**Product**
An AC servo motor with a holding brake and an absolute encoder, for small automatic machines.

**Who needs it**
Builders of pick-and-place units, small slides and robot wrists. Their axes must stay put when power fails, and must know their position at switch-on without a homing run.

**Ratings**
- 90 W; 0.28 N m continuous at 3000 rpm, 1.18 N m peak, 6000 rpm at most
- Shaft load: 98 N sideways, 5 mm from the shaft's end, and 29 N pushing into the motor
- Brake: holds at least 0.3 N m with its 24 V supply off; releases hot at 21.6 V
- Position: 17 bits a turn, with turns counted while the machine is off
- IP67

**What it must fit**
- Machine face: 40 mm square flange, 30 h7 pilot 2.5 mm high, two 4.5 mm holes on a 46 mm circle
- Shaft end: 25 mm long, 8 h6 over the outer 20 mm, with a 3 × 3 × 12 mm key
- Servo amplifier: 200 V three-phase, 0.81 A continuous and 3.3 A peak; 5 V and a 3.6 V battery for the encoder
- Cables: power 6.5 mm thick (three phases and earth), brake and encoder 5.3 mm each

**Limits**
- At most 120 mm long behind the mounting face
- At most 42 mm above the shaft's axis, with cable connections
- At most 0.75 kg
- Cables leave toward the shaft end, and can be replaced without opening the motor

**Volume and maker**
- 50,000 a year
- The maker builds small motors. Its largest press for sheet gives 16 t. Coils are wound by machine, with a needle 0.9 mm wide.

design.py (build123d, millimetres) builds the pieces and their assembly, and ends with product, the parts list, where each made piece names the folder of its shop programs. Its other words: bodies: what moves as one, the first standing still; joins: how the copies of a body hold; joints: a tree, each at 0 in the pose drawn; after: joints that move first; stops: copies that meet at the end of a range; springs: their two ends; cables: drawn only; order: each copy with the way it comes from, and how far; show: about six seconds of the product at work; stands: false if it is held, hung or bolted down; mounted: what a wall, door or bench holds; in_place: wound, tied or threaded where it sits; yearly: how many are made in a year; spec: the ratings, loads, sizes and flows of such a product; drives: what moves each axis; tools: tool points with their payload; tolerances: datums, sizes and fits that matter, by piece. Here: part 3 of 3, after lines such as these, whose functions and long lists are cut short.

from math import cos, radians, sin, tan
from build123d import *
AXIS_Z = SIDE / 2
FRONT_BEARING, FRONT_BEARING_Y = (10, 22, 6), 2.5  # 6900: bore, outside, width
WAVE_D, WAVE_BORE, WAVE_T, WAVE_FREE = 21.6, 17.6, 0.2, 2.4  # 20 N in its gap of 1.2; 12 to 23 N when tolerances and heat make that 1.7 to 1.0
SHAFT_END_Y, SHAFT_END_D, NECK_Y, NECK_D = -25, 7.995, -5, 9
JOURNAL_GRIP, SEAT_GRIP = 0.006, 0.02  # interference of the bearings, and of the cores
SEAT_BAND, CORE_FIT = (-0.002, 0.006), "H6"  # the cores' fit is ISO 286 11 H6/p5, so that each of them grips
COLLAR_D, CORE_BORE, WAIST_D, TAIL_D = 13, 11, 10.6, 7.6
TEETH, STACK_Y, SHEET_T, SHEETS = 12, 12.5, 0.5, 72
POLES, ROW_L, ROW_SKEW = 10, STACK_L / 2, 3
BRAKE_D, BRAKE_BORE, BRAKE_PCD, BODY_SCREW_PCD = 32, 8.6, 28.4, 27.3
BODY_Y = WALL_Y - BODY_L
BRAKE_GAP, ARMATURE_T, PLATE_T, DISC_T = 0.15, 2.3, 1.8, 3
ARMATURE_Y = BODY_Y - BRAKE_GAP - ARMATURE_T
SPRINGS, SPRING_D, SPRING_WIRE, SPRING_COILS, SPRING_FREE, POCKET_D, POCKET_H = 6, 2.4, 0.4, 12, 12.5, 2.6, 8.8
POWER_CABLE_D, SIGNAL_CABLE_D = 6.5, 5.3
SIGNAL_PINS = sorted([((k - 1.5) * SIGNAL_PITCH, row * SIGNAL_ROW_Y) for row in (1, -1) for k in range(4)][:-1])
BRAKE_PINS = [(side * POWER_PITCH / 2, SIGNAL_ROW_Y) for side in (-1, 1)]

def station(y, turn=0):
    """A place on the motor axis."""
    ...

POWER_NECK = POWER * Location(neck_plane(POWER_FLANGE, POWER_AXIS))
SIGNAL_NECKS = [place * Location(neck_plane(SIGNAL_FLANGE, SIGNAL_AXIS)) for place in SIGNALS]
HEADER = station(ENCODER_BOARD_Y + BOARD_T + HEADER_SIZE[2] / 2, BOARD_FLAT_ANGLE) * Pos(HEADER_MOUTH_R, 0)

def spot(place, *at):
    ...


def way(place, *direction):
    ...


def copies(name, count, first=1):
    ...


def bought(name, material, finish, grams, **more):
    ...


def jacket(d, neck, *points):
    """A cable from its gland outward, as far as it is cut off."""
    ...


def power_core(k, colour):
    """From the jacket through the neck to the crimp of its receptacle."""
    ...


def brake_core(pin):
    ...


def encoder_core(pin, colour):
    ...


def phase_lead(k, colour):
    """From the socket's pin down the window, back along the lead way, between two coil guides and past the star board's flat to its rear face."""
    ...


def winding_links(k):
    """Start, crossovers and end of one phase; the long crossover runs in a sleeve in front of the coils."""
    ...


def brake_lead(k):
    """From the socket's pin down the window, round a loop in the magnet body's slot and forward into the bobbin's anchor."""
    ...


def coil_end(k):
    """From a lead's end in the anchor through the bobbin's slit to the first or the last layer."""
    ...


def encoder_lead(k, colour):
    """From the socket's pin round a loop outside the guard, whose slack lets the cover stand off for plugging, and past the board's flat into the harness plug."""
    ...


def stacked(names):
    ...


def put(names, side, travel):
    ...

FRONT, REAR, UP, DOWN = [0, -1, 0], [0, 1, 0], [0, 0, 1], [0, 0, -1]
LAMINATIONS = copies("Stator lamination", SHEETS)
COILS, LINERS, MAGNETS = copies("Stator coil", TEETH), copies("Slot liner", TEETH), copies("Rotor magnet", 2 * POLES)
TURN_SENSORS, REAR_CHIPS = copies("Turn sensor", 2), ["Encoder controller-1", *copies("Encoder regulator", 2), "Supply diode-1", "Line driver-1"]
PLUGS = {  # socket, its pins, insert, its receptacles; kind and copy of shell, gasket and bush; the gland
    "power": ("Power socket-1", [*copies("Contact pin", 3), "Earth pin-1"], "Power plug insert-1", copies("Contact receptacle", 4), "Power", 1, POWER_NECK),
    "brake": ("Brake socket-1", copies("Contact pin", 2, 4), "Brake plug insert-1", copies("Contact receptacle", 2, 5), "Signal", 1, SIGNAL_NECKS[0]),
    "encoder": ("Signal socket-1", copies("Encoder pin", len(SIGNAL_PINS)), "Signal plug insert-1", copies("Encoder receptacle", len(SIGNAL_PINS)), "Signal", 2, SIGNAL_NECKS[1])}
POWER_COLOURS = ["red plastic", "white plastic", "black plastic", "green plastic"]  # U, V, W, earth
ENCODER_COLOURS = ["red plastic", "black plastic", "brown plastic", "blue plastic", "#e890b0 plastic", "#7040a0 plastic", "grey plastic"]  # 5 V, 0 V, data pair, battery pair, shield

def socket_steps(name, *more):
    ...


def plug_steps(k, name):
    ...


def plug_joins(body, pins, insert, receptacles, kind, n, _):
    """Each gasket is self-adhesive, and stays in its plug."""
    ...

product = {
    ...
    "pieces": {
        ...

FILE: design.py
        "Key": bought("parallel key DIN 6885 A 3 x 3 x 12", "steel C45", "blackened steel", 0.8),
        "Shaft seal": bought("rotary shaft lip seal 9 x 16 x 3, NBR", "rubber NBR", "black rubber", 0.6),
        "Wave washer": bought(f"wave spring washer for a 22 mm bearing, free height {WAVE_FREE}, 20 N at 1.2", "spring steel", "steel", 0.2, flexible=True),
        "Rotor magnet": bought("NdFeB N45SH arc magnet, crowned, 5 x 2 x 18", "NdFeB", "nickel", 1.1),
        "Stator coil": bought("enamelled copper wire 0.236, grade 2, class F: motor winding of 84 turns, 200 V 0.81 A", "copper", "copper", 3),
        "Slot liner": bought("aramid paper slot liner 0.12", "aramid paper", "#efe6c8 plastic", 0.04, flexible=True),  # cut and folded from bought strip as it is pushed in
        "Encapsulation": bought("filled epoxy casting resin, class F", "epoxy", "#3b3a38 plastic", 11),
        "Earth lug": bought("solder lug M2, tinned brass", "brass C260", "tin", 0.07),
        "Earth lock washer": bought("toothed lock washer DIN 6798 A 2.2", "spring steel", "zinc steel", 0.03),
        "Brake coil": bought("enamelled copper wire 0.16, class F: brake winding of 1500 turns, 24 V 6.5 W", "copper", "copper", 18),
        "Lead sleeve": bought("silicone insulating sleeve 6.5 x 0.5", "silicone", "white rubber", 0.05),
        "Code disc": bought("glass code disc 22 x 8 x 0.8, 17 bit absolute: nine Gray code tracks and a sine track of 512 periods", "glass", "clear", 0.65),
        "Fixed grating": bought("glass grating 5 x 4 x 0.5", "glass", "clear", 0.03),
        "Turn sensor": bought("magnetoresistive latch SOT-23, sensitive in the plane of the board, 2 uA", "epoxy", "black plastic", 0.01),
        "Encoder controller": bought("microcontroller QFN 4 x 4, 3.3 V, 2 uA asleep, woken by its inputs", "epoxy", "black plastic", 0.04),
        "Encoder regulator": bought("3.3 V low-drop regulator SOT-23, 2 uA of its own", "epoxy", "black plastic", 0.01),  # one for controller and turn sensors, one for optics and line driver
        "Supply diode": bought("double Schottky diode SOT-23, common cathode", "epoxy", "black plastic", 0.01),  # from the 5 V and the battery
        "Line driver": bought("RS-485 transceiver DFN 3 x 3, 3.3 V", "epoxy", "black plastic", 0.03),

        "Photodiode array": bought("encoder opto-ASIC 6 x 5, 3.3 V: photodiode array for nine code tracks and differential sine and cosine, 8 bit interpolator, light control, SPI", "epoxy", "black plastic", 0.07),
        "Encoder LED": bought("infrared LED 850 nm 20 mA, 3 mm, with formed leads", "epoxy", "clear", 0.08),
        "Encoder header": bought("board header JST SM07B-SRSS-TB", "PA6", "#e8e2d0 plastic", 0.15),
        "Harness plug": bought("crimp housing JST SHR-07V-S with its contacts", "PBT", "white plastic", 0.08),
        "Contact pin": bought("barbed crimp contact pin 0.7, 5 A, gold-plated", "brass C260", "gold", 0.03),
        "Earth pin": bought("barbed leading contact pin 0.7 with solder tail, 5 A, gold-plated", "brass C260", "gold", 0.03),
        "Contact receptacle": bought("flag crimp receptacle with locking lance, for a 0.7 pin, 5 A, gold-plated", "phosphor bronze", "gold", 0.04),
        "Encoder pin": bought("barbed crimp contact pin 0.5, 1 A, gold-plated", "brass C260", "gold", 0.015),
        "Encoder receptacle": bought("crimp receptacle with locking lance, for a 0.5 pin, 1 A, gold-plated", "phosphor bronze", "gold", 0.02),
    },
    # The friction disc turns with the rotor; it also floats along its hub, off the fixed plate, once the brake is free
    "bodies": {
        "housing": ["Frame-1"],
        "rotor": ["Shaft-1", "Key-1", "Front bearing inner ring-1", "Rear bearing inner ring-1", "Rotor core-1", "Rotor core-2", *MAGNETS, "Magnet sleeve-1",
                  "Brake hub-1", "Friction disc-1", "Encoder hub-1", "Set screw-1", "Code disc-1", "Turn magnet-1"],
        "armature": ["Brake armature-1"],
    },
    # Every screw goes in with thread-locking varnish, which isn't listed as a join
    "joins": [
        *[[name, "Shaft-1", "press"] for name in ("Key-1", "Front bearing inner ring-1", "Rear bearing inner ring-1", "Rotor core-1", "Rotor core-2")],
        ["Brake hub-1", "Shaft-1", "glue"],
        *[[name, f"Rotor core-{k // POLES + 1}", "glue"] for k, name in enumerate(MAGNETS)],
        *[["Magnet sleeve-1", name, "glue"] for name in MAGNETS],
        *[[a, b, "glue"] for a, b in zip(LAMINATIONS, LAMINATIONS[1:])],  # the strip's bonding varnish, baked under load
        *[[name, "Frame-1", "glue"] for name in (LAMINATIONS[0], LAMINATIONS[-1])],  # the stack is bonded along its whole length
        # The resin holds the wound stator together
        [LAMINATIONS[0], "End insulator-1", "glue"], [LAMINATIONS[-1], "End insulator-2", "glue"],
        *[[name, "End insulator-2", "glue"] for name in (*COILS, "Star board-1")],
        *[[a, b, "glue"] for a, b in zip(LINERS, COILS)],
        *[["Encapsulation-1", name, "glue"] for name in ("Frame-1", "Star board-1", "End insulator-1", "End insulator-2")],
        ["Earth pin-1", "Earth lug-1", "solder"],
        ["Shaft seal-1", "Flange-1", "press"], ["Lead sleeve-1", "Brake housing-1", "press"],
        ["Brake bobbin-1", "Brake magnet body-1", "glue"], ["Brake coil-1", "Brake bobbin-1", "glue"],  # potted in epoxy
        ["Code disc-1", "Encoder hub-1", "glue"], ["Turn magnet-1", "Encoder hub-1", "glue"],
        ["Encoder LED-1", "Encoder support-1", "glue"], ["Encoder LED-1", "Encoder board-1", "solder"],
        ["Photodiode array-1", "Encoder board-1", "solder"], ["Fixed grating-1", "Photodiode array-1", "glue"],
        *[[name, "Encoder board-1", "solder"] for name in (*TURN_SENSORS, *REAR_CHIPS)],
        ["Encoder header-1", "Encoder board-1", "solder"], ["Harness plug-1", "Encoder header-1", "press"],
        ["Label-1", "Frame-1", "glue"],
        ["Power socket-1", "Frame-1", "glue"], ["Brake socket-1", "Brake housing-1", "glue"], ["Signal socket-1", "Encoder cover-1", "glue"],
        *[[name, "Encoder cover-1", "press"] for name in copies("Threaded insert", 4)],  # knurled, and set in hot
        *[join for plug in PLUGS.values() for join in plug_joins(*plug)],
    ],
    "joints": [
        {"name": "brake", "type": "slide", "on": "housing", "moves": "armature", "at": [0, ARMATURE_Y, AXIS_Z], "axis": REAR, "range": [0, BRAKE_GAP]},
        {"name": "shaft", "type": "hinge", "on": "housing", "moves": "rotor", "at": [0, FRONT_BEARING_Y, AXIS_Z], "axis": FRONT, "after": {"brake": BRAKE_GAP}},
    ],
    "stops": [{"joint": "brake", "at": 0, "between": ["Brake armature-1", "Friction disc-1"]},
              {"joint": "brake", "at": BRAKE_GAP, "between": ["Brake armature-1", "Brake magnet body-1"]}],
    "springs": [{"copy": f"Brake spring-{k + 1}", "from": ["armature", spot(station(BODY_Y - BRAKE_GAP, k * 360 / SPRINGS), BRAKE_PCD / 2, 0, 0)],
                 "to": ["housing", spot(station(BODY_Y + POCKET_H, k * 360 / SPRINGS), BRAKE_PCD / 2, 0, 0)]} for k in range(SPRINGS)],
    "drives": [{"joint": "shaft", "by": ["Stator coil-1", "Rotor magnet-1"], "rated": 0.28, "peak": 1.18, "speed": 36000, "brake": True}],
    "tools": [{"on": "Shaft-1", "at": [0, SHAFT_END_Y + 5, AXIS_Z], "payload_kg": 10}],
    # Supplies, all from the cabinet, which has their fuses, and where the stop circuit cuts the phases and the brake current, so that the springs hold the shaft:
    #   three phases of 200 V, 0.81 A rated and 3.3 A peak, from the servo amplifier: power cable, power plug, star board, twelve coils
    #   earth: power plug, earth pin, lug, frame, whose machined faces stay free of paint and earth the flange and the brake housing
    #   24 V DC, 0.27 A, from the amplifier's brake relay with its varistor: brake cable, brake plug, brake coil
    #   5 V, 0.1 A, from the amplifier, and 3.6 V from its battery: encoder cable, encoder plug, harness, encoder board, which answers on the RS-485 pair
    "cables": [
        jacket(POWER_CABLE_D, POWER_NECK, ([1.5, 9.5, 44.5], [-0.45, -1, -0.2])),
        jacket(SIGNAL_CABLE_D, SIGNAL_NECKS[0], ([-8.8, 46, 49.5], [-0.1, -1, -0.04]), ([-10.7, 21.5, 48], [-0.1, -1, -0.06])),
        jacket(SIGNAL_CABLE_D, SIGNAL_NECKS[1], ([-16.5, 73, 51], [-0.55, -1, 0]), ([-23.3, 50, 50], [-0.08, -1, -0.03]), ([-25.3, 3, 48.3], [0, -1, -0.04])),
        *[power_core(k, colour) for k, colour in enumerate(POWER_COLOURS)],
        *[phase_lead(k, colour) for k, colour in enumerate(POWER_COLOURS[:3])],
        *[link for k in range(3) for link in winding_links(k)],
        *[brake_core(pin) for pin in BRAKE_PINS], *[brake_lead(k) for k in (0, 1)], *[coil_end(k) for k in (0, 1)],
        *[encoder_core(pin, colour) for pin, colour in zip(SIGNAL_PINS, ENCODER_COLOURS)], *[encoder_lead(k, colour) for k, colour in enumerate(ENCODER_COLOURS)],
    ],
    # The power and encoder sockets go in with their leads on, which are then fed inward: to the star board at the frame's open end, and into the harness plug.
    # The brake's leads are drawn out through their window as it slides in; its coil holds it free while the disc goes onto the hub. No step says so
    "order": [
        {"put": ["Flange-1"]},
        put("Shaft seal-1", REAR, 12), put("Wave washer-1", REAR, 10), put("Flange O-ring-1", REAR, 6),
        {"group": "stator", "steps": [
            {"put": LAMINATIONS[:1]}, *stacked(LAMINATIONS[1:]), put(LINERS, REAR, 40), put("End insulator-1", FRONT, 6), put("End insulator-2", REAR, 6),
            {"put": COILS, "in_place": "wound"}, put("Star board-1", REAR, 6)]},
        socket_steps("power", put("Earth lug-1", DOWN, 4)),
        {"group": "frame", "steps": [
            {"put": ["Frame-1"]}, put("@stator", REAR, 51), put("@power socket", UP, 12), put("Earth lock washer-1", UP, 12), put("Earth screw-1", UP, 14),
            {"put": ["Encapsulation-1"], "in_place": "poured"}]},
        put("@frame", REAR, 10),
        {"group": "brake coil", "steps": [{"put": ["Brake bobbin-1"]}, {"put": ["Brake coil-1"], "in_place": "wound"}]},
        {"group": "brake", "steps": [
            {"put": ["Brake magnet body-1"]}, put("@brake coil", FRONT, 24), put(copies("Brake spring", SPRINGS), FRONT, 12), put("Brake armature-1", FRONT, 8),
            put(copies("Brake spacer", 3), FRONT, 8), put("Friction disc-1", FRONT, 8), put("Brake plate-1", FRONT, 8), put(copies("Brake plate screw", 3), FRONT, 14),
            put("Bearing retainer-1", REAR, 5)]},
        socket_steps("brake"),
        {"group": "brake housing", "steps": [
            {"put": ["Brake housing-1"]}, put(["Rear bearing inner ring-1", "Rear bearing outer ring-1"], FRONT, 48), put("@brake", FRONT, 42),
            put(copies("Brake mounting screw", 3), REAR, 14), put("Lead sleeve-1", UP, 10), put("@brake socket", UP, 12), put("Housing O-ring-1", FRONT, 6)]},
        # The rear bearing is pressed on while the shaft's collar stands on the anvil, by a sleeve that reaches its inner ring through the housing's rear wall
        {"group": "rotor", "steps": [
            {"put": ["Shaft-1"]}, put("Rotor core-1", REAR, 96), put("Rotor core-2", REAR, 78), put(MAGNETS[:POLES], FRONT, 21), put(MAGNETS[POLES:], REAR, 21),
            put("Magnet sleeve-1", REAR, 96), put("Brake hub-1", REAR, 45), put("@brake housing", REAR, 52), put(["Front bearing inner ring-1", "Front bearing outer ring-1"], FRONT, 36)]},
        put("@rotor", REAR, 86), put(copies("Tie screw", 2), REAR, 101),
        put("Encoder hub-1", REAR, 14), put("Set screw-1", UP, 20),
        {"group": "encoder support", "steps": [{"put": ["Encoder support-1"]}, put("Encoder LED-1", REAR, 12)]},
        put("@encoder support", REAR, 12), put("Code disc-1", REAR, 8), put("Turn magnet-1", REAR, 8),
        {"group": "encoder board", "steps": [{"put": ["Encoder board-1"]}, put("Encoder header-1", REAR, 5), put("Photodiode array-1", FRONT, 5), put("Fixed grating-1", FRONT, 5),
                                              put(TURN_SENSORS, FRONT, 5), put(REAR_CHIPS, REAR, 5)]},
        put("@encoder board", REAR, 8), put(copies("Encoder screw", 2), REAR, 18), put("Cover O-ring-1", REAR, 14),
        socket_steps("encoder"),
        {"group": "cover", "steps": [{"put": ["Encoder cover-1"]}, put(copies("Threaded insert", 4), UP, 6), put("@encoder socket", UP, 12)]},
        put("Harness plug-1", way(HEADER, 1, 0, 0), 10), put("@cover", REAR, 18), put(copies("Cover screw", 2), REAR, 22),
        *[step for k, name in enumerate(PLUGS) for step in plug_steps(k, name)],
        put("Key-1", [-1, 0, 0], 6), put("Label-1", [1, 0, 0], 5),
    ],
    "show": [{"move": {"brake": BRAKE_GAP}, "seconds": 0.4}, {"move": {"shaft": 90}, "seconds": 0.7}, {"move": {"shaft": 270}, "seconds": 0.9}, {"move": {"shaft": -180}, "seconds": 1.2},
             {"move": {"shaft": 1080}, "seconds": 2.4}, {"move": {"brake": 0}, "seconds": 0.4}],
    "tolerances": {"Shaft": {"features": [{"at": [(CORE_BORE + SEAT_GRIP) / 2, 0, STACK_Y + ROW_L], "size": list(SEAT_BAND)}]},
                   "Rotor core": {"features": [{"at": [0, 0, ROW_L / 2], "size": CORE_FIT}]}},
    "stands": False,
    "mounted": ["Flange-1"],
    "spec": {"grams": 680, "volts": 200, "watts": 90, "ip": 67,
             "mates": [["Flange-1", "PCD 46"]],
             "loads": [{"on": "Shaft-1", "newtons": 98, "way": DOWN, "at": [0, SHAFT_END_Y + 5, AXIS_Z]}, {"on": "Shaft-1", "newtons": 29, "way": REAR, "at": [0, SHAFT_END_Y, AXIS_Z]},
                       {"joint": "shaft", "newton_metres": 1.18}]},
}
